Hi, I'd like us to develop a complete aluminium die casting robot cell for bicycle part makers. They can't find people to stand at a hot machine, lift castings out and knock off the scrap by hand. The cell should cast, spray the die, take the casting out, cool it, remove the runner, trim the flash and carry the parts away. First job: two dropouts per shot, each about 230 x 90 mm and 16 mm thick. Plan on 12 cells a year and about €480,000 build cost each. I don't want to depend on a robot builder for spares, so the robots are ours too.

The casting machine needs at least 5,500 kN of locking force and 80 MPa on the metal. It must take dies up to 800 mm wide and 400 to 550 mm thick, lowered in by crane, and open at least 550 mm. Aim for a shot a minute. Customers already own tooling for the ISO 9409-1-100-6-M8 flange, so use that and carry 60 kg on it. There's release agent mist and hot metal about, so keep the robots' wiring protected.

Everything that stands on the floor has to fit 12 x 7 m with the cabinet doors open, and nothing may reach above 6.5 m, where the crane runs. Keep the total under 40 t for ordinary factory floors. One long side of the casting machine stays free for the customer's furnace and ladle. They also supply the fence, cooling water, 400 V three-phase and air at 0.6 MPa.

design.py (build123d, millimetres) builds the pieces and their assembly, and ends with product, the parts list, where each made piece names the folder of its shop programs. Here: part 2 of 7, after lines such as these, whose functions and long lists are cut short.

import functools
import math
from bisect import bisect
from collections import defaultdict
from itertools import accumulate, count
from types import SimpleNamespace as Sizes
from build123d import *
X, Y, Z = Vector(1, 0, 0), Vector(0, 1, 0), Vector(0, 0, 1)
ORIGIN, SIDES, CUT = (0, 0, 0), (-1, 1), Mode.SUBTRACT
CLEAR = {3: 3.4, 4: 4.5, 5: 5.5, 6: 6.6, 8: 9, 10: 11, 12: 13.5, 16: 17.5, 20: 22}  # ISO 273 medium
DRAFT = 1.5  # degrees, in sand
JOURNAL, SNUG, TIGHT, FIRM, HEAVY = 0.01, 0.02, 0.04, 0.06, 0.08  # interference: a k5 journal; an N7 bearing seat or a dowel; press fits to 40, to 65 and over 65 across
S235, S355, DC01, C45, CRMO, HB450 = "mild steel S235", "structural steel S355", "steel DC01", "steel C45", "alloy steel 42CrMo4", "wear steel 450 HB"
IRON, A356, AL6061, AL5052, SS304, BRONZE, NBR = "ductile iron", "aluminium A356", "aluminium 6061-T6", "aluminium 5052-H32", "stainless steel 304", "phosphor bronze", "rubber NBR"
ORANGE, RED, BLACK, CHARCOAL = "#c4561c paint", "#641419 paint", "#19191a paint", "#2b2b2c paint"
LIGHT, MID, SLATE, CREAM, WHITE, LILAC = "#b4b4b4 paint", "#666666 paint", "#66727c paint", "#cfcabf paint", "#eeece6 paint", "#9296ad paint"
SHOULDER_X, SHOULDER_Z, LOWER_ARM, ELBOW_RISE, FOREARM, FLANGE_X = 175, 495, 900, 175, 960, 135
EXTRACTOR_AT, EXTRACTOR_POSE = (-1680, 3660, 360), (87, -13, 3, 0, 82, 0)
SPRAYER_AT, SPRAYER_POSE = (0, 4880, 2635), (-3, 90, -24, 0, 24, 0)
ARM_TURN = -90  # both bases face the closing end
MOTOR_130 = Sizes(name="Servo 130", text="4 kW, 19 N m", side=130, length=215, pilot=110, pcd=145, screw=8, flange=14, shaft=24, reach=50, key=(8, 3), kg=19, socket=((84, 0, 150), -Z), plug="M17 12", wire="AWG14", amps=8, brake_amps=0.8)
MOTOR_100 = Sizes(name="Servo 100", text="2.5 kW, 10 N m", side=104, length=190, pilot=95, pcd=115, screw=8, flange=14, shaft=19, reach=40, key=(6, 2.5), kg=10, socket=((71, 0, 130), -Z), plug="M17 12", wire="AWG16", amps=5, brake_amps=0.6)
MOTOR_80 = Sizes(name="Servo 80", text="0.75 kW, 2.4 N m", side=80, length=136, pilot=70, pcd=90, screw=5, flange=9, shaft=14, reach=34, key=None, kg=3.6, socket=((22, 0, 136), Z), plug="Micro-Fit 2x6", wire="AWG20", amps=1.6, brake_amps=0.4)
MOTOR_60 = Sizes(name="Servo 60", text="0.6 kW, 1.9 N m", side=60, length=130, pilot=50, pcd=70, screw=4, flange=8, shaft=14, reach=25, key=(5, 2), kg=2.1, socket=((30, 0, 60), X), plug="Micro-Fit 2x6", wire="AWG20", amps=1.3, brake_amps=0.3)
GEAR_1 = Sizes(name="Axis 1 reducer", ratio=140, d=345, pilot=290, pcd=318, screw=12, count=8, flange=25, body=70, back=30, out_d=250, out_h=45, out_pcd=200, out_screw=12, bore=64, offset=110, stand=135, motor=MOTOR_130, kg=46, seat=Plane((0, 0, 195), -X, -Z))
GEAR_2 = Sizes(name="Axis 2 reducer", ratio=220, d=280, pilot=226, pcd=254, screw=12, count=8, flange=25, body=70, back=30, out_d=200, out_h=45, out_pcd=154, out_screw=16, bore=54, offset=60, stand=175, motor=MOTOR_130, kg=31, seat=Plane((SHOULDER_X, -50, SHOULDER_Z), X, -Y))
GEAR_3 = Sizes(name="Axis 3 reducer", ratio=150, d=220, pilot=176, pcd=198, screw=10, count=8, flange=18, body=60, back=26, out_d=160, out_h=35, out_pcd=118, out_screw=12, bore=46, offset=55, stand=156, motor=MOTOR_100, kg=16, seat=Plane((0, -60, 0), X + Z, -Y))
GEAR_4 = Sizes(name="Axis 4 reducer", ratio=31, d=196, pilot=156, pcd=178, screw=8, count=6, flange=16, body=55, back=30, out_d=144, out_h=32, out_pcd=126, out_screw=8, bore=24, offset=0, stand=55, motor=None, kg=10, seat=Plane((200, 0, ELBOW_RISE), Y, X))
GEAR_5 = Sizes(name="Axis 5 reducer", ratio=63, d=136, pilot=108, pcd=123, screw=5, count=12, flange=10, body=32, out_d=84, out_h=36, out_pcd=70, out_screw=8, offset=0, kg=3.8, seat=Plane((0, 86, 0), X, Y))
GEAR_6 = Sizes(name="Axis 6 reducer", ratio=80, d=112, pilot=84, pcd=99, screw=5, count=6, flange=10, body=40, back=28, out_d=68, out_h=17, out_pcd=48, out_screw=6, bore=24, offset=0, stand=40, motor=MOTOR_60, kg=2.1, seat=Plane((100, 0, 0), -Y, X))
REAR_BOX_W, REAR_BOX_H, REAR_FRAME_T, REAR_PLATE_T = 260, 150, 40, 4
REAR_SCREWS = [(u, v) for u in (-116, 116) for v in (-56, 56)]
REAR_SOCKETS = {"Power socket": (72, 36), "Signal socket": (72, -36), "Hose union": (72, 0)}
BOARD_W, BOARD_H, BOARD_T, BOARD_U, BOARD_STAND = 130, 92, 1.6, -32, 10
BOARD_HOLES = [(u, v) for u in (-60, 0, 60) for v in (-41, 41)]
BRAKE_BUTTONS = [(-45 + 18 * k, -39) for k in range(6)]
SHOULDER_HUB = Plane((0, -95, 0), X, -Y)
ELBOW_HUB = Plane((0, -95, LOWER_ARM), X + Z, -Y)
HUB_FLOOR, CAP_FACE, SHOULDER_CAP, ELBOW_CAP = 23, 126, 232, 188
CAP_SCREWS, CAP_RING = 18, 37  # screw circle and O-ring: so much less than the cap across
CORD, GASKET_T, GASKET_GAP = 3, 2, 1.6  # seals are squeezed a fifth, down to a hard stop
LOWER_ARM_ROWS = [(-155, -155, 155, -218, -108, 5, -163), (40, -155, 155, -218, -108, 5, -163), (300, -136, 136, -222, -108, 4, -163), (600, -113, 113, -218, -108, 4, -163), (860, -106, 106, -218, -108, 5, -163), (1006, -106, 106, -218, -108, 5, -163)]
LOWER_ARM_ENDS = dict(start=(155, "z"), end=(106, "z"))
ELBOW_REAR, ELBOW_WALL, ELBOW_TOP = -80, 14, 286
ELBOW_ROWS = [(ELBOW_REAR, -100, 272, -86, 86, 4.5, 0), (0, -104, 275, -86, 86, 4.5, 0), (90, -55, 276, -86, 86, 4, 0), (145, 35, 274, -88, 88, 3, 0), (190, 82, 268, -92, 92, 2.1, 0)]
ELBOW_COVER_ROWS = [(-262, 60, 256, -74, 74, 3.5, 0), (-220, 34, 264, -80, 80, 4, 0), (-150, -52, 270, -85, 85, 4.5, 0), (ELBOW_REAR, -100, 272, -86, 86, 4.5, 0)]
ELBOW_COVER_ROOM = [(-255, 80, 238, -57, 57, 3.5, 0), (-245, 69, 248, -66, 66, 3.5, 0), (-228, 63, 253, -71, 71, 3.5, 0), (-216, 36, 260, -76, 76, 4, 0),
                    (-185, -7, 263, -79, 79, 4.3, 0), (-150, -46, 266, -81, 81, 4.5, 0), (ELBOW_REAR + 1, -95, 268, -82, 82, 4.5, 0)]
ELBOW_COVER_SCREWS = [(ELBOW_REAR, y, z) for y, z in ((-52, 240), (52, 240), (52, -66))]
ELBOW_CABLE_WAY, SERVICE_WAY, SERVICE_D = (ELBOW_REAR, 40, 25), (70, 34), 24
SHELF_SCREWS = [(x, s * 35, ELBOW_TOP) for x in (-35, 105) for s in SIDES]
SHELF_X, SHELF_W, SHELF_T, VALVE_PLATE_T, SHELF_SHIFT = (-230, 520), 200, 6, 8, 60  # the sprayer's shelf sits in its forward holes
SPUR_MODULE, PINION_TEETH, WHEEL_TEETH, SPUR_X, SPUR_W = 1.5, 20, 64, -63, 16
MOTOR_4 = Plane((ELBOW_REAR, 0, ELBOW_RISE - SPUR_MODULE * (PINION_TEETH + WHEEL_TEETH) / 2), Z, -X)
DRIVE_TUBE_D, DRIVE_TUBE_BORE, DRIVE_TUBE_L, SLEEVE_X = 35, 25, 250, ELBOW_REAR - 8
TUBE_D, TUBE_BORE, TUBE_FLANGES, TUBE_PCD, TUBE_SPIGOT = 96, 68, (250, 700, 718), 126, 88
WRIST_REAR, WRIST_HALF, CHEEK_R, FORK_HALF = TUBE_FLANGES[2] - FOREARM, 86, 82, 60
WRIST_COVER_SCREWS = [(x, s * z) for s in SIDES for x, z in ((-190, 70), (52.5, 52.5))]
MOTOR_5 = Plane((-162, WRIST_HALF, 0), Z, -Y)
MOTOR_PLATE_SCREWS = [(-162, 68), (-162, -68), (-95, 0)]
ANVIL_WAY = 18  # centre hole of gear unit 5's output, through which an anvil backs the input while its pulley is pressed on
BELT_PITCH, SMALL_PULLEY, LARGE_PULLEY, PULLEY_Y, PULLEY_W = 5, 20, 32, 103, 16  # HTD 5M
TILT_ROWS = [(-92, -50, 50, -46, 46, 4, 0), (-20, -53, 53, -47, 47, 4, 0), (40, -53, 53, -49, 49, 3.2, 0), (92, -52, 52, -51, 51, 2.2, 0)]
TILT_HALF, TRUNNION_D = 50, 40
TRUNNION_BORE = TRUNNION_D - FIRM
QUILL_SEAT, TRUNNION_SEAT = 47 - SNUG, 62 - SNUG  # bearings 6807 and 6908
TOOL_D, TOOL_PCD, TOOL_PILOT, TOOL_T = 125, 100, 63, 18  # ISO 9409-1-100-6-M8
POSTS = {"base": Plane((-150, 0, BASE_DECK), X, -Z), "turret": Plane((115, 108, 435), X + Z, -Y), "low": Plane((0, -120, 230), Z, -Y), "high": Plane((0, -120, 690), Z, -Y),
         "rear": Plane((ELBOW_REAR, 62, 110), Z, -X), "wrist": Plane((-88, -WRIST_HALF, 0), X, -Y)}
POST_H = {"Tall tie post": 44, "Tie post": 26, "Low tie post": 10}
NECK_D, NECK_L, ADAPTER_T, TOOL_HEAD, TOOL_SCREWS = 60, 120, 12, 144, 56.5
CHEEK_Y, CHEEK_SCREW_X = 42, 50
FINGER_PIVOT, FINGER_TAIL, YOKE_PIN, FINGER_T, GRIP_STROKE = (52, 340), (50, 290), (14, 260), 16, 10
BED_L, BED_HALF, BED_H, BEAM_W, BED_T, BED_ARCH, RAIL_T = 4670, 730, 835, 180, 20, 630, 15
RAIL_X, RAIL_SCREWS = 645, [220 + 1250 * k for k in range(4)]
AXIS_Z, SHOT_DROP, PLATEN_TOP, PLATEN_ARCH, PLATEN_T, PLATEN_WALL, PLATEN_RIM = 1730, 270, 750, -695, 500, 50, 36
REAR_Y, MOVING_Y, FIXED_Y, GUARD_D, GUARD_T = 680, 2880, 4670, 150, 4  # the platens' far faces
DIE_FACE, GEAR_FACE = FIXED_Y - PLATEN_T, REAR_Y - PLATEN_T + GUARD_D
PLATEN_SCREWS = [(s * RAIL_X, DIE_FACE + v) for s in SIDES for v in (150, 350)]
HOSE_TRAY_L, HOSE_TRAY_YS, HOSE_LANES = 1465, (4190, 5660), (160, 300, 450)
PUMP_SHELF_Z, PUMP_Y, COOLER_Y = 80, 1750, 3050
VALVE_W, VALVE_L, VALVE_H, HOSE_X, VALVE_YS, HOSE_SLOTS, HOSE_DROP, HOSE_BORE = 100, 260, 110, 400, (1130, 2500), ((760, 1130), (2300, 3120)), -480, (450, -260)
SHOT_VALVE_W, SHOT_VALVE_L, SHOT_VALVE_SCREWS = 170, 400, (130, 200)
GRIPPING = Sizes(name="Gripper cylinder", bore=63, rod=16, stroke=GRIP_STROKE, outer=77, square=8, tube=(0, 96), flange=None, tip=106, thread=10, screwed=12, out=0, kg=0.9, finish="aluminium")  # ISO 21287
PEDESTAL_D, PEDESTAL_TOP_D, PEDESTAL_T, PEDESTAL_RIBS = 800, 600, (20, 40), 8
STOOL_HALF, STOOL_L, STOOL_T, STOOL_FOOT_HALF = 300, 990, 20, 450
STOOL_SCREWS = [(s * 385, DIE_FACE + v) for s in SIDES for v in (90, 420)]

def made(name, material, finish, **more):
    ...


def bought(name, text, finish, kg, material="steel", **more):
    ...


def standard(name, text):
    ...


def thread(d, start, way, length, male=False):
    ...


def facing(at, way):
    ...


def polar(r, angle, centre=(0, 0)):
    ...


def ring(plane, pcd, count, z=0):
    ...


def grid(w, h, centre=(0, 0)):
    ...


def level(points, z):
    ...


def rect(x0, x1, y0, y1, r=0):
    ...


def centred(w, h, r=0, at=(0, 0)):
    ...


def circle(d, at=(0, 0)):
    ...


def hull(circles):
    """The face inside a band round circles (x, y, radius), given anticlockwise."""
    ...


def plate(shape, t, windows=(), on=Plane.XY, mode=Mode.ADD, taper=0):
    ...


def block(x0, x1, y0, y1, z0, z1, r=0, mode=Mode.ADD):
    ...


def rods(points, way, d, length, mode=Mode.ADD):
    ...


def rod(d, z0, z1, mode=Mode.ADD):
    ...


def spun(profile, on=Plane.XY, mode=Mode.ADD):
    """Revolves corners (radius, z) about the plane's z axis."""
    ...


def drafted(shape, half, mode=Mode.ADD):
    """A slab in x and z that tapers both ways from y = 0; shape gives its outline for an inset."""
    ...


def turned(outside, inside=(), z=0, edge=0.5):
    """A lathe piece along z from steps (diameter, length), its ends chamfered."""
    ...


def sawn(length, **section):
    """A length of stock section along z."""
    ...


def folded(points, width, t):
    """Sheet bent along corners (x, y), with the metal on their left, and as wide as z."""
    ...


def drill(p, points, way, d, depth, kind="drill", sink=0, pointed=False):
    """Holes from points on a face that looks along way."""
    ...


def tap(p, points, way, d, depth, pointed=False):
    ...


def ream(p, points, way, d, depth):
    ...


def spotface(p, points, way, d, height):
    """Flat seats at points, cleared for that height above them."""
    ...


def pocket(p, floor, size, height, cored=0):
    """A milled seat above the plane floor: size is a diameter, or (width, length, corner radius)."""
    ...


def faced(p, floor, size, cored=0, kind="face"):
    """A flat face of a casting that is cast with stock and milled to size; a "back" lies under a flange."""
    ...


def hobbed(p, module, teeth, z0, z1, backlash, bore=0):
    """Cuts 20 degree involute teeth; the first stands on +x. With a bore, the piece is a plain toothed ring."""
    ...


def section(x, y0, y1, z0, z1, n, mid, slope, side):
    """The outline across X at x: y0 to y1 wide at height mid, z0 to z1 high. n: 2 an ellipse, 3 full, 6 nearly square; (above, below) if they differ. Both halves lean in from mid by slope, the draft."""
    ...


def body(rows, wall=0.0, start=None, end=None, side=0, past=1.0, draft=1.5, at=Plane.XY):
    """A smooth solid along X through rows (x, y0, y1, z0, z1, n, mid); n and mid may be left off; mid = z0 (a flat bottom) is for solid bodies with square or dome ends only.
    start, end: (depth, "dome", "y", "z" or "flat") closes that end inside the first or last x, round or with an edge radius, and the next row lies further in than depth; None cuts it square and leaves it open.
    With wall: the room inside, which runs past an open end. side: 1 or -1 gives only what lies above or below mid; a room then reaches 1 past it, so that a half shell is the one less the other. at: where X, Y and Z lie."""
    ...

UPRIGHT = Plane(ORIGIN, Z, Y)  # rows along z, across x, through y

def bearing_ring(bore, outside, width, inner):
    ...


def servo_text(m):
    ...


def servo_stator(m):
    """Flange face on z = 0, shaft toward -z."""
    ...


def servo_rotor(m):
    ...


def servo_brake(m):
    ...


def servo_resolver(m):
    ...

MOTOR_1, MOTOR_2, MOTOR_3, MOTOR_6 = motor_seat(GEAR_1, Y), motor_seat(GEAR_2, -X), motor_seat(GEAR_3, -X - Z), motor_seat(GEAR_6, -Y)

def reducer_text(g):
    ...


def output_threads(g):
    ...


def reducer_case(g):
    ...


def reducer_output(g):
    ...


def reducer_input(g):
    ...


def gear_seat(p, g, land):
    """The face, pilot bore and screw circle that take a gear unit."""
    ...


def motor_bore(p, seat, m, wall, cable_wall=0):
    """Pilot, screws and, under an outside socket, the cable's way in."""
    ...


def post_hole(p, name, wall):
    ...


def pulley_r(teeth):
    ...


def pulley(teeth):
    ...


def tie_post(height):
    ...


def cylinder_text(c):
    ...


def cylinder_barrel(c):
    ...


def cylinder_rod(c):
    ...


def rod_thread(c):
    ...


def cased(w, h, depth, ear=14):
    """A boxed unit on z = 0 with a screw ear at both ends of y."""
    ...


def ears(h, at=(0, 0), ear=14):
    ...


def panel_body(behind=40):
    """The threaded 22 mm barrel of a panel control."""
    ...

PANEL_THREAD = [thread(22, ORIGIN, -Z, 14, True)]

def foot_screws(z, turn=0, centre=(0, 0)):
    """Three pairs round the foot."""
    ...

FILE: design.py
@functools.cache
def lower_arm_skin():
    with BuildPart() as p:
        add(body(LOWER_ARM_ROWS, at=UPRIGHT, **LOWER_ARM_ENDS))
        for hub, g, cap in ((SHOULDER_HUB, GEAR_2, SHOULDER_CAP), (ELBOW_HUB, GEAR_3, ELBOW_CAP)):
            spun([(0, -5), (g.out_d / 2 + 9, -5), (cap / 2 + 6, 68), (cap / 2, CAP_FACE), (0, CAP_FACE)], hub)
    return p.part


@functools.cache
def lower_arm_room():
    with BuildPart() as p:
        add(body(LOWER_ARM_ROWS, 12, at=UPRIGHT, **LOWER_ARM_ENDS))
        for hub, cap in ((SHOULDER_HUB, SHOULDER_CAP), (ELBOW_HUB, ELBOW_CAP)):
            spun([(0, 60), (cap / 2 - 20, 60), (cap / 2 - 23, CAP_FACE + 35), (0, CAP_FACE + 35)], hub)
    return p.part


@made("Lower arm", IRON, ORANGE)
def make_lower_arm():
    with BuildPart() as p:
        add(lower_arm_skin())
        add(lower_arm_room(), mode=CUT)
        for hub, g, cap in ((SHOULDER_HUB, GEAR_2, SHOULDER_CAP), (ELBOW_HUB, GEAR_3, ELBOW_CAP)):
            faced(p, hub.offset(CAP_FACE), cap + 6, cap - 50)
            tap(p, ring(hub, cap - CAP_SCREWS, 4, CAP_FACE), -Y, 5, 10)
            spotface(p, ring(hub, g.out_pcd, 6, HUB_FLOOR), -Y, g.out_screw + 11, 30)
            drill(p, ring(hub, g.out_pcd, 6, HUB_FLOOR), -Y, CLEAR[g.out_screw], HUB_FLOOR + 5)
            pocket(p, hub.reverse(), g.out_d, 5)
            drill(p, [hub.origin + Y * 5], Y, g.bore + 16, 35)
        post_hole(p, "low", 13)
        post_hole(p, "high", 13)
    return p.part


def arm_cap(d):
    spun([(0, 4), (d / 2 - 28, 2), (d / 2 - 28, -4), (d / 2 - 24, -4), (d / 2 - 24, 0), (d / 2, 0), (d / 2 - 1, 6, 4), (d / 2 - 26, 7, 100), (0, 9)])
    rods(ring(Plane.XY, d - CAP_SCREWS, 4), Z, CLEAR[5], 8, CUT)
    rods(ring(Plane.XY, d - CAP_SCREWS, 4, 4), Z, 10, 8, CUT)
    plate(circle(d - CAP_RING + 1.9 * CORD), 0.8 * CORD, [circle(d - CAP_RING - 0.9 * CORD)], mode=CUT)


@made("Shoulder cap", "PA12", ORANGE)
def make_shoulder_cap():
    with BuildPart() as p:
        arm_cap(SHOULDER_CAP)
    return p.part


@made("Elbow cap", "PA12", ORANGE)
def make_elbow_cap():
    with BuildPart() as p:
        arm_cap(ELBOW_CAP)
        spun([(0, 6), (48, 6), (42, 22, 8), (0, 24)])
    return p.part


@bought("Shoulder O-ring", "O-ring 192 x 3, NBR 70", "black rubber", 0.005, "rubber NBR")
def make_shoulder_o_ring():
    with BuildPart() as p:
        Torus((SHOULDER_CAP - CAP_RING) / 2, CORD / 2)
    return p.part


@bought("Elbow O-ring", "O-ring 148 x 3, NBR 70", "black rubber", 0.004, "rubber NBR")
def make_elbow_o_ring():
    with BuildPart() as p:
        Torus((ELBOW_CAP - CAP_RING) / 2, CORD / 2)
    return p.part


@functools.cache
def elbow_housing_skin():
    with BuildPart() as p:
        spun([(0, -150), (108, -150), (124, -128, 20), (128, -60), (125, 29), (0, 29)], GEAR_3.seat)
        block(-200, ELBOW_REAR, -34, 200, -200, 200, mode=CUT)
        add(body(ELBOW_ROWS, at=Plane.XZ))
        spun([(0, -75), (80, -75), (103, -45, 20), (103, 0), (0, 0)], GEAR_4.seat)
        spun([(0, -MOTOR_3.origin.Y), (93, -MOTOR_3.origin.Y), (89, 0), (0, 0)], MOTOR_3)
        drafted(lambda inset: rect(-55 + inset, 125 - inset, 250, ELBOW_TOP, 0), 52)
    return p.part


@functools.cache
def elbow_housing_room():
    with BuildPart() as p:
        wall = ELBOW_REAR + ELBOW_WALL
        plate([(wall, -70, 12), (50, -92, 60), (165, 112, 12), (165, 238, 12), (110, 252, 30), (wall, 246, 12)], 92, on=Plane.XZ.offset(-58))
        plate([(wall, -50, 12), (45, -70, 50), (120, 90, 30), (110, 200, 30), (wall, 200, 12)], 20, on=Plane.XZ.offset(-72))
        plate(rect(wall, 150, 122, 232, 12), 30, on=Plane.XZ.offset(30))
        spun([(0, -64), (60, -64), (60, -27), (84, -27), (84, 3), (112, 3), (113, 29), (111, 65), (0, 65)], GEAR_3.seat)
        spun([(0, -70), (60, -70), (74, -58), (74, 45), (0, 45)], GEAR_4.seat)
    return p.part


@made("Elbow housing", A356, ORANGE)
def make_elbow_housing():
    with BuildPart() as p:
        add(elbow_housing_skin())
        add(elbow_housing_room(), mode=CUT)
        pocket(p, GEAR_3.seat, 226, 29, 164)
        pocket(p, GEAR_3.seat.offset(-GEAR_3.body - 2), GEAR_3.pilot, GEAR_3.body + 2, 110)
        tap(p, ring(GEAR_3.seat, GEAR_3.pcd, GEAR_3.count), -Y, GEAR_3.screw, 20)
        faced(p, MOTOR_3, 184)
        motor_bore(p, MOTOR_3, MOTOR_100, 26)
        gear_seat(p, GEAR_4, 212)
        tail = facing((ELBOW_REAR, 0, ELBOW_RISE), -X)
        pocket(p, MOTOR_4, (90, 90, 11), 30)
        motor_bore(p, MOTOR_4, MOTOR_80, ELBOW_WALL + 1)
        pocket(p, tail.offset(-7), QUILL_SEAT, 7)
        pocket(p, tail.offset(-ELBOW_WALL - 1), 43, 8)
        pocket(p, facing(ELBOW_CABLE_WAY, -X).offset(-ELBOW_WALL - 1), 44, ELBOW_WALL + 1)
        tap(p, ELBOW_COVER_SCREWS, -X, 5, ELBOW_WALL)
        tap(p, [POSTS["rear"].origin], -X, 8, ELBOW_WALL)
        faced(p, facing((35, 0, ELBOW_TOP), Z), (186, 110))
        tap(p, SHELF_SCREWS, Z, 8, 18)
        drill(p, [(*SERVICE_WAY, ELBOW_TOP)], Z, SERVICE_D, 38)
    return p.part


@made("Elbow cover", "PA12", ORANGE)
def make_elbow_cover():
    with BuildPart() as p:
        add(body(ELBOW_COVER_ROWS, start=(30, "flat"), at=Plane.XZ))  # the bead of sealant on its rim is not drawn
        split(bisect_by=Plane.YZ.offset(ELBOW_COVER_ROWS[0][0] + 1), keep=Keep.TOP)
        with BuildPart(mode=CUT):
            loft([Plane.XZ * Face(section(*row, math.tan(math.radians(DRAFT)), 0)) for row in ELBOW_COVER_ROOM], ruled=True)
            for x, y, z in ELBOW_COVER_SCREWS:
                plate(centred(50, 50, 9, (y + math.copysign(16, y), z + math.copysign(16, z))), -220, on=Plane.YZ.offset(x + 5), mode=CUT)
        rods([(0, -33, 0)], -Y, 259, 60, CUT)
        plate([(-100, -33), (-108, -60), (ELBOW_REAR, -60), (ELBOW_REAR, -33)], 35, on=Plane.XY.offset(-100), mode=CUT)  # blunts the lip beside the gear unit
        rods(ELBOW_COVER_SCREWS, -X, CLEAR[5], 8, CUT)
        rods([Vector(at) - X * 8 for at in ELBOW_COVER_SCREWS], -X, 11, 200, CUT)
    return p.part


@made("Drive tube", C45, "steel")
def make_drive_tube():
    with BuildPart() as p:
        turned([(DRIVE_TUBE_D + JOURNAL, SPUR_X - ELBOW_REAR - 2), (38 + TIGHT, SPUR_W + 2), (42, DRIVE_TUBE_L - 57), (DRIVE_TUBE_D + TIGHT, 24)], [(DRIVE_TUBE_BORE, DRIVE_TUBE_L)], edge=1)
    return p.part


@made("Cable sleeve", AL6061, "aluminium")
def make_cable_sleeve():  # keeps the harness off the drive tube
    with BuildPart() as p:
        sawn(GEAR_4.seat.origin.X + GEAR_4.out_h - SLEEVE_X, type="tube", d=GEAR_4.bore, wall=1.5)
    return p.part


@made("Axis 4 wheel", CRMO, "steel")
def make_axis_4_wheel():
    with BuildPart() as p:
        turned([(SPUR_MODULE * (WHEEL_TEETH + 2), SPUR_W)], [(38, SPUR_W)])
        hobbed(p, SPUR_MODULE, WHEEL_TEETH, 0, SPUR_W, 0.1)
    return p.part


@made("Axis 4 pinion", CRMO, "steel")
def make_axis_4_pinion():
    with BuildPart() as p:
        turned([(SPUR_MODULE * (PINION_TEETH + 2), SPUR_W + 2)], [(MOTOR_80.shaft - TIGHT, SPUR_W + 2)])
        hobbed(p, SPUR_MODULE, PINION_TEETH, 0, SPUR_W + 2, 0.1)
    return p.part


TUBE_HUB = facing((GEAR_4.seat.origin.X + GEAR_4.out_h, 0, 0), X)


@functools.cache
def forearm_skin():
    root, neck, end = TUBE_FLANGES
    with BuildPart() as p:
        spun([(0, 227), (80, 227), (80, root), (54, root), (54, 385, 20), (TUBE_D / 2, 405, 20), (TUBE_D / 2, neck - 40, 60), (54, neck - 14), (54, neck), (74, neck), (74, end), (0, end)], Plane.YZ)
    return p.part


@functools.cache
def forearm_room():
    with BuildPart() as p:
        rods([(180, 0, 0)], X, TUBE_BORE, 590)
    return p.part


@made("Forearm", A356, ORANGE)
def make_forearm():
    with BuildPart() as p:
        add(forearm_skin())
        add(forearm_room(), mode=CUT)
        root, neck, end = (Plane.YZ.offset(x) for x in TUBE_FLANGES)
        faced(p, TUBE_HUB.offset(-5).reverse(), 166, TUBE_BORE - 4)
        pocket(p, TUBE_HUB.reverse(), GEAR_4.out_d, 5, TUBE_BORE - 4)
        faced(p, root, 160, 108, "back")
        drill(p, ring(TUBE_HUB, GEAR_4.out_pcd, 6), -X, CLEAR[8], 18)
        faced(p, end, 154, TUBE_BORE - 4)
        pocket(p, end.offset(-6), TUBE_SPIGOT, 6, TUBE_BORE - 4)
        faced(p, neck.reverse(), 148, 108, "back")
        drill(p, ring(end, TUBE_PCD, 6), X, CLEAR[8], 18)
    return p.part


@made("Centring ring", C45, "steel")
def make_centring_ring():
    with BuildPart() as p:
        turned([(TUBE_SPIGOT - 0.05, 11)], [(76, 11)], edge=1)
    return p.part


def wrist_outline(inset):
    return hull([(0, 0, CHEEK_R - inset), (WRIST_REAR + 36, 46, 32 - inset), (WRIST_REAR + 36, -46, 32 - inset)])


@functools.cache
def wrist_housing_skin():
    with BuildPart() as p:
        drafted(wrist_outline, WRIST_HALF)
        rods([(WRIST_REAR, 0, 0)], X, 148, 34)
    return p.part


@functools.cache
def wrist_housing_room():
    with BuildPart() as p:
        drafted(lambda i: [(-225 + i, -63 + i, 24), (-137 - i, -63 + i, 10), (-111 - i, -26 + i, 10), (-111 - i, 26 - i, 10), (-137 - i, 63 - i, 10), (-225 + i, 63 - i, 24)], WRIST_HALF + 30)
        drafted(lambda i: [(-103 + i, -30, 10), (-159 + 2 * i, -110 + i, 4), (110 - i, -110 + i, 4), (110 - i, 110 - i, 4), (-159 + 2 * i, 110 - i, 4), (-103 + i, 30, 10)], FORK_HALF)
    return p.part


@made("Wrist housing", A356, ORANGE)
def make_wrist_housing():
    with BuildPart() as p:
        add(wrist_housing_skin())
        add(wrist_housing_room(), mode=CUT)
        rear, right = facing((WRIST_REAR, 0, 0), -X), Plane.XZ.offset(WRIST_HALF)
        for s in SIDES:
            faced(p, facing((-80, s * WRIST_HALF, 0), Y * s), (330, 168))
            tap(p, [(x, s * WRIST_HALF, z) for x, z in WRIST_COVER_SCREWS], Y * s, 4, 12)
        pocket(p, GEAR_5.seat.offset(-34), GEAR_5.pilot, 34)
        tap(p, ring(GEAR_5.seat, GEAR_5.pcd, GEAR_5.count), Y, GEAR_5.screw, 12)
        tap(p, [(x, WRIST_HALF, z) for x, z in MOTOR_PLATE_SCREWS], Y, 5, 12)
        pocket(p, right.offset(-22), TRUNNION_SEAT, 22)
        pocket(p, right.offset(-34), 56, 12)
        tap(p, [POSTS["wrist"].origin], -Y, 8, 14)
        faced(p, rear, 154)
        pocket(p, rear.offset(-5), TUBE_SPIGOT, 5)
        pocket(p, rear.offset(-20), 76, 15)
        tap(p, ring(rear, TUBE_PCD, 6), -X, 8, 20)
    return p.part


def wrist_cover(p, height):
    plate(wrist_outline(2.3), height)
    fillet(p.faces().sort_by(Axis.Z)[-1].edges(), 20)
    with BuildPart(mode=Mode.PRIVATE) as room:
        plate(wrist_outline(5.3), height - 3)
        fillet(room.faces().sort_by(Axis.Z)[-1].edges(), 17)
    add(room.part, mode=CUT)
    rods(level(WRIST_COVER_SCREWS, 0), Z, 10, 10)
    plate(wrist_outline(0), GASKET_GAP, [circle(7, at) for at in WRIST_COVER_SCREWS], mode=CUT)
    rods(level(WRIST_COVER_SCREWS, 0), Z, CLEAR[4], 16, CUT)
    rods(level(WRIST_COVER_SCREWS, 10), Z, 8, height, CUT)


@made("Belt cover", "PA12", ORANGE)
def make_belt_cover():
    with BuildPart() as p:
        wrist_cover(p, 39)
    return p.part


@made("Wrist cable cover", "PA12", ORANGE)
def make_wrist_cable_cover():
    with BuildPart() as p:
        wrist_cover(p, 30)
        spun([(0, 29), (46, 29), (43, 34, 3), (0, 35)])
    return p.part


@made("Wrist gasket", NBR, "black rubber")
def make_wrist_gasket():
    with BuildPart() as p:
        plate(wrist_outline(2), GASKET_T, [wrist_outline(5.3)])
        rods(level(WRIST_COVER_SCREWS, 0), Z, 11.6, GASKET_T)
        rods(level(WRIST_COVER_SCREWS, 0), Z, 7.4, GASKET_T, CUT)
    return p.part


@made("Motor plate", S235, "zinc steel")
def make_motor_plate():
    with BuildPart() as p:
        middle = (MOTOR_5.origin.X, 0)
        plate([(-208, -44, 6), (-172, -52), (-170, -73, 4), (-150, -73, 4), (-87, -8, 4), (-87, 8, 4), (-150, 73, 4), (-170, 73, 4), (-172, 52), (-208, 44, 6)], 6, [circle(MOTOR_80.pilot + 0.2, middle)])
        drill(p, level(MOTOR_PLATE_SCREWS, 6), Z, 6, 6)
        tap(p, ring(Plane((*middle, 6)), MOTOR_80.pcd, 4), Z, 5, 6)
    return p.part


@functools.cache
def tilt_housing_skin():
    with BuildPart() as p:
        add(body(TILT_ROWS, start=(22, "z"), at=Plane.XZ))
        spun([(0, -TILT_HALF), (42, -TILT_HALF), (45, 0), (42, TILT_HALF), (0, TILT_HALF)], Plane.XZ)
        spun([(0, -20), (46, -20), (58, -14), (58, 0), (0, 0)], GEAR_6.seat)
    return p.part


@functools.cache
def tilt_housing_room():
    with BuildPart() as p:
        plate(centred(66, 66, 8), 138, on=Plane.YZ.offset(-77))
        rods([(58, 0, 0)], X, 78, 90)
    return p.part


@made("Tilt housing", A356, ORANGE)
def make_tilt_housing():
    with BuildPart() as p:
        add(tilt_housing_skin())
        add(tilt_housing_room(), mode=CUT)
        left, right = GEAR_5.seat.offset(-GEAR_5.out_h), Plane.XZ.offset(TILT_HALF)
        gear_seat(p, GEAR_6, 122)
        faced(p, left, 88)
        screws = ring(left, GEAR_5.out_pcd, 6)
        for through_or_blind in (screws[::3] + screws[2::3], screws[1::3]):
            tap(p, through_or_blind, Y, GEAR_5.out_screw, 18)
        pocket(p, left.offset(-4), 30, 4)
        faced(p, right, 88)
        pocket(p, right.offset(-18), TRUNNION_BORE, 18)
    return p.part


@made("Trunnion", C45, "steel")
def make_trunnion():
    with BuildPart() as p:
        turned([(TRUNNION_D + JOURNAL, 41), (46, 3)], [(30, 44)], edge=1)
    return p.part


@made("Tool flange", C45, "nickel")
def make_tool_flange():
    with BuildPart() as p:
        turned([(GEAR_6.bore - 0.04, 4), (TOOL_D, TOOL_T)], z=-TOOL_T - 4, edge=1)
        pocket(p, Plane.XY.offset(-6), TOOL_PILOT, 6)
        spotface(p, ring(Plane.XY, GEAR_6.out_pcd, 6, -12), Z, 11, 6)
        drill(p, ring(Plane.XY, GEAR_6.out_pcd, 6, -12), Z, CLEAR[6], 6)
        tap(p, ring(Plane.XY, TOOL_PCD, 6), Z, 8, TOOL_T)
        ream(p, [(TOOL_PCD / 2, 0, 0)], Z, 8 - SNUG, TOOL_T)
    return p.part


@made("Connector frame", AL5052, "#7d8082 paint")
def make_connector_frame():
    with BuildPart() as p:
        plate(centred(REAR_BOX_W - 8, REAR_BOX_H - 6, 12), REAR_FRAME_T, [centred(208, 112, 8)])
        drill(p, level(REAR_SCREWS, REAR_FRAME_T), Z, CLEAR[6], REAR_FRAME_T)
    return p.part


@made("Connector gasket", NBR, "black rubber")
def make_connector_gasket():
    with BuildPart() as p:
        plate(centred(REAR_BOX_W - 8, REAR_BOX_H - 6, 12), GASKET_T, [centred(208, 112, 8)] + [circle(12.6, at) for at in REAR_SCREWS])
    return p.part


@standard("Stop washer", "ISO7089 M6")
def make_stop_washer():
    with BuildPart() as p:
        plate(circle(12), GASKET_GAP, [circle(6.4)])
    return p.part


@bought("Button boot", "silicone boot for a 3.5 mm stem, 7 mm hole", "black rubber", 0.0003, "silicone")
def make_button_boot():
    with BuildPart() as p:
        spun([(1.6, -1), (4.5, -1), (4.5, 0), (3.8, 0), (3.8, 7, 0.8), (0, 7), (0, 6), (1.6, 6)])
    return p.part


@made("Connector plate", AL5052, "#7d8082 paint")
def make_connector_plate():
    with BuildPart() as p:
        plate(centred(REAR_BOX_W - 8, REAR_BOX_H - 6, 12), REAR_PLATE_T, [circle(22.3, at) for at in REAR_SOCKETS.values()] + [circle(CLEAR[6], at) for at in REAR_SCREWS] + [circle(7, (u + BOARD_U, v)) for u, v in BRAKE_BUTTONS])
        tap(p, [(u + BOARD_U, v, REAR_PLATE_T) for u, v in BOARD_HOLES], Z, 3, REAR_PLATE_T)
    return p.part


@made("Resolver board", "FR4", "green plastic")
def make_resolver_board():
    with BuildPart() as p:
        plate(centred(BOARD_W, BOARD_H), BOARD_T, [circle(3.2, at) for at in BOARD_HOLES])
    return p.part


VALVE_BOX, AIR_UNIT, MIXER_BOX, REGULATOR = (80, 25), (-185, 105), (-55, 120), (535, 0)  # on the shelf
SHELF_HOLES = [(x - shift, y) for x, y, _ in SHELF_SCREWS for shift in (0, SHELF_SHIFT)]


@made("Elbow shelf", AL5052, SLATE)
def make_elbow_shelf():
    with BuildPart() as p:
        folded([(-SHELF_W / 2, -70), (-SHELF_W / 2, 0), (SHELF_W / 2 - 30, 0)], SHELF_X[1] - SHELF_X[0], SHELF_T)
        block(-SHELF_W, 10 - SHELF_W / 2, -80, 10, 125 - SHELF_X[0], 1000, mode=CUT)
        rods([(SERVICE_WAY[1], 0, SERVICE_WAY[0] - shift - SHELF_X[0]) for shift in (0, SHELF_SHIFT)], Y, SERVICE_D, SHELF_T, CUT)
        drill(p, [(y, SHELF_T, x - SHELF_X[0]) for x, y in SHELF_HOLES], Y, CLEAR[8], SHELF_T)
        tap(p, [(y, SHELF_T, x - SHELF_SHIFT - SHELF_X[0]) for x, y in ears(70, REGULATOR)], Y, 5, SHELF_T)
    return p.part


@made("Valve plate", AL5052, SLATE)
def make_valve_plate():
    with BuildPart() as p:
        plate(rect(SHELF_X[0], 215, -90, 290, 8), VALVE_PLATE_T, [circle(CLEAR[8], at) for at in SHELF_HOLES] + [circle(SERVICE_D, (SERVICE_WAY[0] - shift, SERVICE_WAY[1])) for shift in (0, SHELF_SHIFT)])
        tap(p, level(ears(130, VALVE_BOX) + ears(150, AIR_UNIT) + ears(300, (MIXER_BOX[0] - SHELF_SHIFT, MIXER_BOX[1])), VALVE_PLATE_T), Z, 5, VALVE_PLATE_T)
    return p.part


def shelf_box(w, h, depth, at):
    cased(w, h, depth - 16)
    plate(centred(w + 4, h + 4, 7), 16, on=Plane.XY.offset(depth - 16))
    rods([(x - at[0], y - at[1], 0) for x, y, _ in SHELF_SCREWS], Z, 18, 10, CUT)


@bought("Valve box", "valve box with a 5/2 solenoid valve, 24 V 2 W", SLATE, 2.2, "aluminium")
def make_valve_box():
    with BuildPart() as p:
        shelf_box(200, 130, 140, VALVE_BOX)
        rods([(-135, -20, 80)], X, 44, 260)
    return p.part


@bought("Air unit", "air filter and regulator in a guard, G1/4", LILAC, 1.6, "aluminium")
def make_air_unit():
    with BuildPart() as p:
        shelf_box(125, 150, 170, AIR_UNIT)
        rods([(-85, 30, 60)], X, 30, 30)
    return p.part


@bought("Mixer box", "spray valve box for diluted release agent, with filter and flow meter, 24 V 6 W", "#84878a paint", 6, "aluminium")
def make_mixer_box():
    with BuildPart() as p:
        shelf_box(300, 300, 190, MIXER_BOX)
        rods([(150, -70, 120), (150, 100, 120)], X, 40, 45)
    return p.part


@bought("Spray regulator", "fluid pressure regulator G3/8", LILAC, 0.7, "aluminium")
def make_spray_regulator():
    with BuildPart() as p:
        cased(80, 70, 55)
        spun([(0, 55), (30, 55), (26, 100, 8), (0, 100)])
    return p.part


@bought("Servo 130 stator", servo_text(MOTOR_130), ORANGE, MOTOR_130.kg * 0.73)
def make_servo_130_stator():
    with BuildPart() as p:
        servo_stator(MOTOR_130)
    return p.part


@bought("Servo 130 rotor", servo_text(MOTOR_130), "steel", MOTOR_130.kg * 0.17)
def make_servo_130_rotor():
    with BuildPart() as p:
        servo_rotor(MOTOR_130)
    return p.part


@bought("Servo 130 brake", servo_text(MOTOR_130), "blackened steel", MOTOR_130.kg * 0.085)
def make_servo_130_brake():
    with BuildPart() as p:
        servo_brake(MOTOR_130)
    return p.part


@bought("Servo 130 resolver", servo_text(MOTOR_130), "copper", MOTOR_130.kg * 0.015)
def make_servo_130_resolver():
    with BuildPart() as p:
        servo_resolver(MOTOR_130)
    return p.part


@bought("Servo 100 stator", servo_text(MOTOR_100), ORANGE, MOTOR_100.kg * 0.73)
def make_servo_100_stator():
    with BuildPart() as p:
        servo_stator(MOTOR_100)
    return p.part


@bought("Servo 100 rotor", servo_text(MOTOR_100), "steel", MOTOR_100.kg * 0.17)
def make_servo_100_rotor():
    with BuildPart() as p:
        servo_rotor(MOTOR_100)
    return p.part


@bought("Servo 100 brake", servo_text(MOTOR_100), "blackened steel", MOTOR_100.kg * 0.085)
def make_servo_100_brake():
    with BuildPart() as p:
        servo_brake(MOTOR_100)
    return p.part


@bought("Servo 100 resolver", servo_text(MOTOR_100), "copper", MOTOR_100.kg * 0.015)
def make_servo_100_resolver():
    with BuildPart() as p:
        servo_resolver(MOTOR_100)
    return p.part


@bought("Servo 80 stator", servo_text(MOTOR_80), BLACK, MOTOR_80.kg * 0.73)
def make_servo_80_stator():
    with BuildPart() as p:
        servo_stator(MOTOR_80)
    return p.part


@bought("Servo 80 rotor", servo_text(MOTOR_80), "steel", MOTOR_80.kg * 0.17)
def make_servo_80_rotor():
    with BuildPart() as p:
        servo_rotor(MOTOR_80)
    return p.part


@bought("Servo 80 brake", servo_text(MOTOR_80), "blackened steel", MOTOR_80.kg * 0.085)
def make_servo_80_brake():
    with BuildPart() as p:
        servo_brake(MOTOR_80)
    return p.part


@bought("Servo 80 resolver", servo_text(MOTOR_80), "copper", MOTOR_80.kg * 0.015)
def make_servo_80_resolver():
    with BuildPart() as p:
        servo_resolver(MOTOR_80)
    return p.part


@bought("Servo 60 stator", servo_text(MOTOR_60), BLACK, MOTOR_60.kg * 0.73)
def make_servo_60_stator():
    with BuildPart() as p:
        servo_stator(MOTOR_60)
    return p.part


@bought("Servo 60 rotor", servo_text(MOTOR_60), "steel", MOTOR_60.kg * 0.17)
def make_servo_60_rotor():
    with BuildPart() as p:
        servo_rotor(MOTOR_60)
    return p.part


@bought("Servo 60 brake", servo_text(MOTOR_60), "blackened steel", MOTOR_60.kg * 0.085)
def make_servo_60_brake():
    with BuildPart() as p:
        servo_brake(MOTOR_60)
    return p.part


@bought("Servo 60 resolver", servo_text(MOTOR_60), "copper", MOTOR_60.kg * 0.015)
def make_servo_60_resolver():
    with BuildPart() as p:
        servo_resolver(MOTOR_60)
    return p.part


@bought("Axis 1 reducer case", reducer_text(GEAR_1), "blackened steel", GEAR_1.kg * 0.5)
def make_axis_1_reducer_case():
    with BuildPart() as p:
        reducer_case(GEAR_1)
    return p.part


@bought("Axis 1 reducer output", reducer_text(GEAR_1), "steel", GEAR_1.kg * 0.485, threads=output_threads(GEAR_1))
def make_axis_1_reducer_output():
    with BuildPart() as p:
        reducer_output(GEAR_1)
    return p.part


@bought("Axis 1 reducer input", reducer_text(GEAR_1), "steel", GEAR_1.kg * 0.015)
def make_axis_1_reducer_input():
    with BuildPart() as p:
        reducer_input(GEAR_1)
    return p.part


@bought("Axis 2 reducer case", reducer_text(GEAR_2), "blackened steel", GEAR_2.kg * 0.5)
def make_axis_2_reducer_case():
    with BuildPart() as p:
        reducer_case(GEAR_2)
    return p.part


@bought("Axis 2 reducer output", reducer_text(GEAR_2), "steel", GEAR_2.kg * 0.485, threads=output_threads(GEAR_2))
def make_axis_2_reducer_output():
    with BuildPart() as p:
        reducer_output(GEAR_2)
    return p.part


@bought("Axis 2 reducer input", reducer_text(GEAR_2), "steel", GEAR_2.kg * 0.015)
def make_axis_2_reducer_input():
    with BuildPart() as p:
        reducer_input(GEAR_2)
    return p.part


@bought("Axis 3 reducer case", reducer_text(GEAR_3), "blackened steel", GEAR_3.kg * 0.5)
def make_axis_3_reducer_case():
    with BuildPart() as p:
        reducer_case(GEAR_3)
    return p.part


@bought("Axis 3 reducer output", reducer_text(GEAR_3), "steel", GEAR_3.kg * 0.485, threads=output_threads(GEAR_3))
def make_axis_3_reducer_output():
    with BuildPart() as p:
        reducer_output(GEAR_3)
    return p.part


@bought("Axis 3 reducer input", reducer_text(GEAR_3), "steel", GEAR_3.kg * 0.015)
def make_axis_3_reducer_input():
    with BuildPart() as p:
        reducer_input(GEAR_3)
    return p.part


@bought("Axis 4 reducer case", reducer_text(GEAR_4), ORANGE, GEAR_4.kg * 0.5)
def make_axis_4_reducer_case():
    with BuildPart() as p:
        reducer_case(GEAR_4)
    return p.part


@bought("Axis 4 reducer output", reducer_text(GEAR_4), "steel", GEAR_4.kg * 0.485, threads=output_threads(GEAR_4))
def make_axis_4_reducer_output():
    with BuildPart() as p:
        reducer_output(GEAR_4)
    return p.part


@bought("Axis 4 reducer input", reducer_text(GEAR_4), "steel", GEAR_4.kg * 0.015)
def make_axis_4_reducer_input():
    with BuildPart() as p:
        reducer_input(GEAR_4)
    return p.part


@bought("Axis 6 reducer case", reducer_text(GEAR_6), ORANGE, GEAR_6.kg * 0.5, threads=[thread(4, at, Z, 10) for at in ring(Plane.XY, MOTOR_60.pcd, 4, -GEAR_6.body)])
def make_axis_6_reducer_case():
    with BuildPart() as p:
        reducer_case(GEAR_6)
        rod(MOTOR_60.pilot, -GEAR_6.body, 3.5 - GEAR_6.body, CUT)
        rods(ring(Plane.XY, MOTOR_60.pcd, 4, -GEAR_6.body), Z, 4, 10, CUT)
    return p.part


@bought("Axis 6 reducer output", reducer_text(GEAR_6), "steel", GEAR_6.kg * 0.485, threads=output_threads(GEAR_6))
def make_axis_6_reducer_output():
    with BuildPart() as p:
        reducer_output(GEAR_6)
    return p.part


@bought("Axis 6 reducer input", reducer_text(GEAR_6), "steel", GEAR_6.kg * 0.015)
def make_axis_6_reducer_input():
    with BuildPart() as p:
        reducer_input(GEAR_6)
    return p.part


@bought("Axis 5 reducer case", reducer_text(GEAR_5), "steel", GEAR_5.kg * 0.4)
def make_axis_5_reducer_case():
    with BuildPart() as p:
        g, race = GEAR_5, GEAR_5.out_d / 2 + 0.1
        spun([(race, -g.body), (g.pilot / 2 - 0.05, -g.body), (g.pilot / 2 - 0.05, 0), (g.d / 2, 0), (g.d / 2, g.flange), (race, g.flange), (race, -4), (race + 5, -4), (race + 5, -20), (race, -20)])
        rods(ring(Plane.XY, g.pcd, g.count), Z, CLEAR[g.screw], g.flange, CUT)
    return p.part


@bought("Axis 5 reducer output", reducer_text(GEAR_5), "steel", GEAR_5.kg * 0.57)
def make_axis_5_reducer_output():
    with BuildPart() as p:
        g, race = GEAR_5, GEAR_5.out_d / 2
        spun([(ANVIL_WAY / 2, -g.out_h - 3), (14.97, -g.out_h - 3), (14.97, -g.out_h), (race, -g.out_h), (race, -19.9), (race + 5, -19.9), (race + 5, -4.1), (race, -4.1), (race, 9), (7.05, 9), (7.05, -4), (12.1, -4), (12.1, -24), (ANVIL_WAY / 2, -24)])
        rods(ring(Plane.XY, g.out_pcd, 6, -g.out_h), Z, CLEAR[g.out_screw], 50, CUT)
    return p.part


@bought("Axis 5 reducer input", reducer_text(GEAR_5), "steel", GEAR_5.kg * 0.03)
def make_axis_5_reducer_input():
    with BuildPart() as p:
        rod(24, -23.9, -4.1)
        rod(14, -5, 33)
    return p.part


@bought("Motor pulley", "timing pulley HTD 5M, 20 teeth, 12 mm belt, bore 14", "blackened steel", 0.08)
def make_motor_pulley():
    with BuildPart() as p:
        pulley(SMALL_PULLEY)
    return p.part


@bought("Reducer pulley", "timing pulley HTD 5M, 32 teeth, 12 mm belt, bore 14", "blackened steel", 0.23)
def make_reducer_pulley():
    with BuildPart() as p:
        pulley(LARGE_PULLEY)
    return p.part


@bought("Wrist belt", "timing belt HTD 455-5M-12", "black rubber", 0.02, "rubber")
def make_wrist_belt():
    with BuildPart() as p:
        band = lambda t: hull([(0, 0, pulley_r(LARGE_PULLEY) + t), (MOTOR_5.origin.X, 0, pulley_r(SMALL_PULLEY) + t)])
        plate(band(1.8), 12, [band(0.02)])
    return p.part


@bought("Bearing 6807 outer", "sealed ball bearing 6807-2RS, 35 x 47 x 7", "steel", 0.015)
def make_bearing_6807_outer():
    with BuildPart() as p:
        bearing_ring(35, 47, 7, inner=False)
    return p.part


@bought("Bearing 6807 inner", "sealed ball bearing 6807-2RS, 35 x 47 x 7", "steel", 0.015)
def make_bearing_6807_inner():
    with BuildPart() as p:
        bearing_ring(35, 47, 7, inner=True)
    return p.part

@bought("Bearing 6908 outer", "sealed ball bearing 6908-2RS, 40 x 62 x 12", "steel", 0.055)
def make_bearing_6908_outer():
    with BuildPart() as p:
        bearing_ring(40, 62, 12, inner=False)
    return p.part


@bought("Bearing 6908 inner", "sealed ball bearing 6908-2RS, 40 x 62 x 12", "steel", 0.055)
def make_bearing_6908_inner():
    with BuildPart() as p:
        bearing_ring(40, 62, 12, inner=True)
    return p.part


@bought("Tall tie post", "cable tie saddle on an M8 stud, 44 high", "zinc steel", 0.024, threads=[thread(8, ORIGIN + Z * 3, -Z, 14, True)])
def make_tall_tie_post():
    with BuildPart() as p:
        tie_post(POST_H["Tall tie post"])
    return p.part


@bought("Tie post", "cable tie saddle on an M8 stud, 26 high", "zinc steel", 0.017, threads=[thread(8, ORIGIN + Z * 3, -Z, 14, True)])
def make_tie_post():
    with BuildPart() as p:
        tie_post(POST_H["Tie post"])
    return p.part


@bought("Low tie post", "cable tie saddle on an M8 stud, 10 high", "zinc steel", 0.011, threads=[thread(8, ORIGIN + Z * 3, -Z, 14, True)])
def make_low_tie_post():
    with BuildPart() as p:
        tie_post(POST_H["Low tie post"])
    return p.part


@bought("Cable seal", "split cable sealing plug for a 24 mm hole", "black rubber", 0.006, "rubber")
def make_cable_seal():
    with BuildPart() as p:
        spun([(5, -10), (12.8, -10), (12.8, 0), (15, 0), (14, 3), (5, 3)])
    return p.part


@bought("Harness grommet", "split clamping grommet for a 44 mm hole, bore 8.5", "black rubber", 0.025, "rubber")
def make_harness_grommet():
    with BuildPart() as p:
        spun([(4.25, -12), (22.6, -12), (22.6, 0), (25, 0), (24, 3), (4.25, 3)])
    return p.part


@bought("Power socket", "M23 panel socket, 26 poles, 630 V 12 A, with crimped leads", "nickel", 0.09, "brass", threads=PANEL_THREAD)
def make_power_socket():
    with BuildPart() as p:
        panel_body(16)
        plate(circle(28), 20, [circle(21)])
    return p.part


@bought("Signal socket", "M23 panel socket, 12 poles, 60 V 7 A, with crimped leads", "nickel", 0.08, "brass", threads=PANEL_THREAD)
def make_signal_socket():
    with BuildPart() as p:
        panel_body(16)
        plate(circle(28), 18, [circle(21)])
    return p.part


@bought("Hose union", "bulkhead push-in union for 6 mm hose, M22", "nickel", 0.06, "brass", threads=PANEL_THREAD)
def make_hose_union():
    with BuildPart() as p:
        panel_body(16)
        plate([polar(15, 60 * k) for k in range(6)], 6)
        plate(circle(14), 16, [circle(6)])
    return p.part


@bought("Board standoff", "hexagon standoff M3 x 10, male and female", "brass", 0.002, "brass", threads=[thread(3, ORIGIN, -Z, 4, True), thread(3, Z * BOARD_STAND, -Z, 7)])
def make_board_standoff():
    with BuildPart() as p:
        plate([polar(3.17, 60 * k) for k in range(6)], BOARD_STAND)
        rod(3, -4, 0)
        rod(3, BOARD_STAND - 7, BOARD_STAND, CUT)
    return p.part


@bought("Brake button", "tactile push switch 6 x 6 x 16 for boards, 24 V 50 mA", "black plastic", 0.001, "PA6")
def make_brake_button():
    with BuildPart() as p:
        plate(centred(6, 6), 4)
        rod(3.5, 4, 16)
    return p.part


@standard("Flange dowel", "ISO2338 8x20")
def make_flange_dowel():
    with BuildPart() as p:
        spun([(0, 0), (3.2, 0), (4, 0.8), (4, 19.2), (3.2, 20), (0, 20)])
    return p.part


# ======== Tools ========

@made("Tool adapter", S235, LILAC)
def make_tool_adapter():
    with BuildPart() as p:
        turned([(TOOL_PILOT - 0.05, 5), (TOOL_D, ADAPTER_T)], z=-5, edge=1)
        drill(p, ring(Plane.XY, TOOL_PCD, 6, ADAPTER_T), Z, CLEAR[8], ADAPTER_T)
        ream(p, [(TOOL_PCD / 2, 0, ADAPTER_T)], Z, 8.05, ADAPTER_T)
    return p.part


@made("Tool neck", S235, LILAC)
def make_tool_neck():
    with BuildPart() as p:
        sawn(NECK_L, type="tube", d=NECK_D, wall=5)
    return p.part


@made("Tool head", S235, LILAC)
def make_tool_head():
    with BuildPart() as p:
        plate(centred(132, 2 * CHEEK_Y, 4), 12, [circle(24)])
        drill(p, level(grid(TOOL_SCREWS, TOOL_SCREWS), 12), Z, CLEAR[6], 12)
        for s in SIDES:
            tap(p, [(u * CHEEK_SCREW_X, s * CHEEK_Y, 6) for u in SIDES], Y * s, 6, 14)
    return p.part


@made("Gripper cheek", S235, LILAC)
def make_gripper_cheek():
    with BuildPart() as p:
        x, z = FINGER_PIVOT
        plate(rect(-x - 14, x + 14, TOOL_HEAD - 16, z + 16, 8), 8)
        drill(p, [(s * CHEEK_SCREW_X, TOOL_HEAD - 6, 8) for s in SIDES], Z, CLEAR[6], 8)
        ream(p, [(s * x, z, 8) for s in SIDES], Z, 12 - SNUG, 8)
    return p.part


@made("Gripper yoke", C45, "blackened steel")
def make_gripper_yoke():
    with BuildPart() as p:
        plate(centred(2 * YOKE_PIN[0] + 18, 20, 6), FINGER_T)
        ream(p, [(s * YOKE_PIN[0], 0, FINGER_T) for s in SIDES], Z, 8.05, FINGER_T)
        tap(p, [(0, -10, FINGER_T / 2)], -Y, GRIPPING.thread, 20)
    return p.part


@made("Gripper link", C45, "blackened steel")
def make_gripper_link():
    with BuildPart() as p:
        length = math.dist(YOKE_PIN, FINGER_TAIL)
        plate(hull([(0, 0, 9), (length, 0, 9)]), 6)
        ream(p, [(0, 0, 6), (length, 0, 6)], Z, 8 - SNUG, 6)
    return p.part


@made("Gripper finger", S355, LILAC)
def make_gripper_finger():
    with BuildPart() as p:
        tail = (FINGER_TAIL[0] - FINGER_PIVOT[0], FINGER_TAIL[1] - FINGER_PIVOT[1])
        plate([(tail[0] - 10, tail[1] - 10, 8), (tail[0] + 10, tail[1] - 10, 8), (18, 0, 30), (20, 110, 30), (8, 160, 3), (-4, 160, 2), (4, 135, 4), (-4, 110, 2), (-16, 0, 30)], FINGER_T)
        ream(p, [(0, 0, FINGER_T)], Z, 12.05, FINGER_T)
        ream(p, [(*tail, FINGER_T)], Z, 8.05, FINGER_T)
    return p.part


@standard("Link pin", "ISO2338 8x30")
def make_link_pin():
    with BuildPart() as p:
        spun([(0, 0), (3.2, 0), (4, 0.8), (4, 29.2), (3.2, 30), (0, 30)])
    return p.part


@standard("Finger pin", "ISO2338 12x100")
def make_finger_pin():
    with BuildPart() as p:
        spun([(0, 0), (5, 0), (6, 1), (6, 99), (5, 100), (0, 100)])
    return p.part


NOZZLE_ZS, SPRAY_INLET = [90 + 70 * k for k in range(4)], 40


@made("Spray manifold", AL6061, "aluminium")
def make_spray_manifold():
    with BuildPart() as p:
        sawn(340, type="rect", w=80, h=80)
        drill(p, [ORIGIN], -Z, 28, 312, pointed=True)
        tap(p, [ORIGIN], -Z, 30, 20)
        tap(p, level(grid(TOOL_SCREWS, TOOL_SCREWS), 0), -Z, 6, 16)
        tap(p, [(0, 40, SPRAY_INLET)], Y, 6, 31)
        for s in SIDES:
            tap(p, [(s * 40, 0, z) for z in NOZZLE_ZS], X * s, 12, 31)
    return p.part


@bought("Manifold plug", "screw plug DIN 906 M30 x 2, with thread sealant", "brass", 0.06, "brass", threads=[thread(30, ORIGIN, Z, 12, True)])
def make_manifold_plug():
    with BuildPart() as p:
        rod(30, 0, 12)
        plate([polar(9.8, 60 * k) for k in range(6)], 7.5, mode=CUT)
    return p.part


@bought("Spray nozzle", "full cone spray nozzle M12", "brass", 0.03, "brass", threads=[thread(12, ORIGIN, -Z, 12, True)])
def make_spray_nozzle():
    with BuildPart() as p:
        plate([polar(10, 60 * k) for k in range(6)], 8)
        spun([(0, -12), (6, -12), (6, 8), (7, 8), (4, 24), (0, 24)])
        rod(3, -12, 24, CUT)
    return p.part


@bought("Gripper cylinder barrel", cylinder_text(GRIPPING), GRIPPING.finish, GRIPPING.kg * 0.7, "aluminium", threads=[thread(6, (*at, 0), Z, 16) for at in grid(TOOL_SCREWS, TOOL_SCREWS)])
def make_gripper_cylinder_barrel():
    with BuildPart() as p:
        cylinder_barrel(GRIPPING)
        rods(level(grid(TOOL_SCREWS, TOOL_SCREWS), 0), Z, 6, 16, CUT)
    return p.part


@bought("Gripper cylinder rod", cylinder_text(GRIPPING), "chrome", GRIPPING.kg * 0.3, threads=rod_thread(GRIPPING))
def make_gripper_cylinder_rod():
    with BuildPart() as p:
        cylinder_rod(GRIPPING)
    return p.part


# ======== Pedestal and stool ========

PEDESTAL_H = EXTRACTOR_AT[2]
STOOL_H = SPRAYER_AT[2] - AXIS_Z - PLATEN_TOP


@made("Pedestal foot", S235, RED)
def make_pedestal_foot():
    with BuildPart() as p:
        plate(circle(PEDESTAL_D), PEDESTAL_T[0], [circle(340)] + [circle(26, polar(360, 360 * (k + 0.5) / PEDESTAL_RIBS)) for k in range(PEDESTAL_RIBS)])
    return p.part


@made("Pedestal rib", S235, RED)
def make_pedestal_rib():
    with BuildPart() as p:
        height = PEDESTAL_H - sum(PEDESTAL_T)
        plate([(172, 0), (PEDESTAL_D / 2 - 4, 0), (PEDESTAL_TOP_D / 2 - 4, height), (105, height), (105, 70)], 20)
    return p.part


@made("Pedestal top", S235, RED)
def make_pedestal_top():
    with BuildPart() as p:
        plate(circle(PEDESTAL_TOP_D), PEDESTAL_T[1])
        tap(p, foot_screws(PEDESTAL_T[1], ARM_TURN), Z, 16, PEDESTAL_T[1])
    return p.part


@made("Stool foot", S235, RED)
def make_stool_foot():
    with BuildPart() as p:
        plate(rect(-STOOL_FOOT_HALF, STOOL_FOOT_HALF, 0, 740, 20), STOOL_T, [rect(s * (STOOL_HALF + 5), s * 500, 490, 620) for s in SIDES])
        drill(p, [(x, y - DIE_FACE, STOOL_T) for x, y in STOOL_SCREWS], Z, CLEAR[20], STOOL_T)
    return p.part


@made("Stool web", S235, RED)
def make_stool_web():
    with BuildPart() as p:
        height = STOOL_H - 2 * STOOL_T
        plate([(0, 0), (400, 0), (400, height - 30, 25), (590, height - 30, 25), (590, 0), (740, 0), (STOOL_L - 140, height - 25), (STOOL_L - 140, height), (0, height)], STOOL_T)
    return p.part


@made("Stool gusset", S235, RED)
def make_stool_gusset():
    with BuildPart() as p:
        plate([(0, 0), (135, 0), (135, 10), (10, STOOL_H - 2 * STOOL_T), (0, STOOL_H - 2 * STOOL_T)], STOOL_T)
    return p.part


@made("Stool top", S235, RED)
def make_stool_top():
    with BuildPart() as p:
        plate([(-STOOL_HALF, 0), (STOOL_HALF, 0), (STOOL_HALF, STOOL_L - 130), (STOOL_HALF - 130, STOOL_L), (130 - STOOL_HALF, STOOL_L), (-STOOL_HALF, STOOL_L - 130)], STOOL_T)
        tap(p, foot_screws(STOOL_T, ARM_TURN, (0, SPRAYER_AT[1] - DIE_FACE)), Z, 16, STOOL_T)
    return p.part


# ======== Casting machine: bed and power unit ========

BED_UNDER, BED_INNER = BED_H - BED_T, BED_HALF - BEAM_W


@made("Bed sole", S235, LIGHT)
def make_bed_sole():
    with BuildPart() as p:
        plate(rect(BED_T - BEAM_W / 2, BEAM_W / 2 - BED_T, BED_T, BED_L - BED_T), BED_T)
    return p.part


@made("Bed side", S235, LIGHT)
def make_bed_side():
    with BuildPart() as p:
        plate(rect(BED_T, BED_L - BED_T, 0, BED_UNDER), BED_T)
    return p.part


@made("Bed end", S235, LIGHT)
def make_bed_end():
    with BuildPart() as p:
        plate(rect(-BED_HALF, BED_HALF, 0, BED_UNDER), BED_T, [rect(-BED_INNER, BED_INNER, -1, BED_ARCH)])
    return p.part


@made("Bed rib", S235, LIGHT)
def make_bed_rib():
    with BuildPart() as p:
        plate(rect(-BED_INNER, BED_INNER, BED_ARCH, BED_UNDER), BED_T)
    return p.part


@made("Bed deck", S235, LIGHT)
def make_bed_deck():
    with BuildPart() as p:
        plate(rect(-BED_HALF, BED_HALF, 0, BED_L), BED_T, [rect(HOSE_X - 70, HOSE_X + 70, *slot, 40) for slot in HOSE_SLOTS])
        tap(p, [(s * RAIL_X, y, BED_T) for s in SIDES for y in RAIL_SCREWS], Z, 10, BED_T)
        tap(p, level(PLATEN_SCREWS, BED_T), Z, 20, BED_T)
    return p.part


@made("Wear rail", HB450, "steel")
def make_wear_rail():
    with BuildPart() as p:
        plate(rect(RAIL_X - BED_HALF, BED_HALF - RAIL_X, REAR_Y - PLATEN_T, BED_L), RAIL_T)
        drill(p, [(0, y, RAIL_T) for y in RAIL_SCREWS], Z, CLEAR[10], RAIL_T, sink=23.4)
        drill(p, [(x - RAIL_X, y, RAIL_T) for x, y in PLATEN_SCREWS if x > 0], Z, CLEAR[20], RAIL_T)
    return p.part


PUMP_AT = Vector(-120, PUMP_Y, PUMP_SHELF_Z + 215)
PUMP_FEET = grid(318, 305, tuple(PUMP_AT))  # IEC 200L


@made("Pump shelf", S235, LIGHT)
def make_pump_shelf():
    with BuildPart() as p:
        plate(rect(-BED_INNER, BED_INNER, VALVE_YS[0] - 180, COOLER_Y + 400), BED_T)
        tap(p, level([at for y in VALVE_YS for at in ears(VALVE_L, (HOSE_X, y))], BED_T), Z, 8, BED_T)
        tap(p, level(PUMP_FEET, BED_T), Z, 16, BED_T)
        tap(p, level(ears(500, (300, COOLER_Y)), BED_T), Z, 10, BED_T)
    return p.part


@bought("Pump set", "37 kW 400 V induction motor IEC 200L with thermal protector and double vane pump, 340 l/min, and 140 l/min at 14 MPa", MID, 340)
def make_pump_set():
    with BuildPart() as p:
        spun([(0, -420), (170, -420, 40), (200, -300), (200, -230), (175, -230), (175, 240), (200, 240), (200, 270), (110, 420), (95, 420), (95, 720, 20), (0, 720)], facing((0, 0, 215), Y))
        add([Pos(0, 0, 215) * Rot(0, a, 0) * Solid.make_box(6, 440, 30, Plane((-3, -220, 170))) for a in range(-120, 121, 15)])
        block(-190, 190, -190, 190, 0, 25)
        block(-110, 110, -180, 180, 25, 90)
        block(-90, 90, -60, 140, 380, 490, 10)
        rods(level(grid(318, 305), 0), Z, 18.5, 25, CUT)
        rods(level(grid(318, 305), 25), Z, 34, 400, CUT)
    return p.part


@made("Hose tray", "galvanised steel DX51D", "zinc steel")
def make_hose_tray():
    with BuildPart() as p:
        folded([(100, 60), (100, 0), (520, 0), (520, 60)], HOSE_TRAY_L, 2)
        anchors, tie_holes = [(235, -1, z) for z in (100, HOSE_TRAY_L - 100)], [(x + s * 10, -1, HOSE_TRAY_L / 2) for x in HOSE_LANES for s in SIDES]
        rods(anchors + tie_holes, Y, CLEAR[10], 4, CUT)
    return p.part


@bought("Valve block", "hydraulic manifold with three solenoid valves and relief, reducing and load-holding valves, 210 bar, 24 V 30 W", BLACK, 18)
def make_valve_block():
    with BuildPart() as p:
        plate(centred(VALVE_W, VALVE_L, 4), VALVE_H)
        plate(centred(60, VALVE_L + 56, 4), 8, [circle(CLEAR[8], at) for at in ears(VALVE_L)])
        rods([(-VALVE_W / 2, y, VALVE_H / 2) for y in (-80, 0, 80)], -X, 50, 80)
    return p.part


@bought("Shot valve", "proportional shot valve NG50 with charging, booster, relief and dump valves and its face seals, 350 bar, 24 V 50 W", CHARCOAL, 52)
def make_shot_valve():
    with BuildPart() as p:
        plate(centred(SHOT_VALVE_W, SHOT_VALVE_L, 4), VALVE_H, [circle(CLEAR[20], at) for at in grid(*SHOT_VALVE_SCREWS)])
        rods([(-SHOT_VALVE_W / 2, 0, VALVE_H / 2)], -X, 50, 80)
    return p.part


@bought("Oil cooler", "shell and tube oil cooler 20 kW", MID, 24)
def make_oil_cooler():
    with BuildPart() as p:
        plate(centred(120, 570), 8, [circle(CLEAR[10], at) for at in ears(500)])
        rods([(0, -245, 84)], Y, 160, 490)
    return p.part
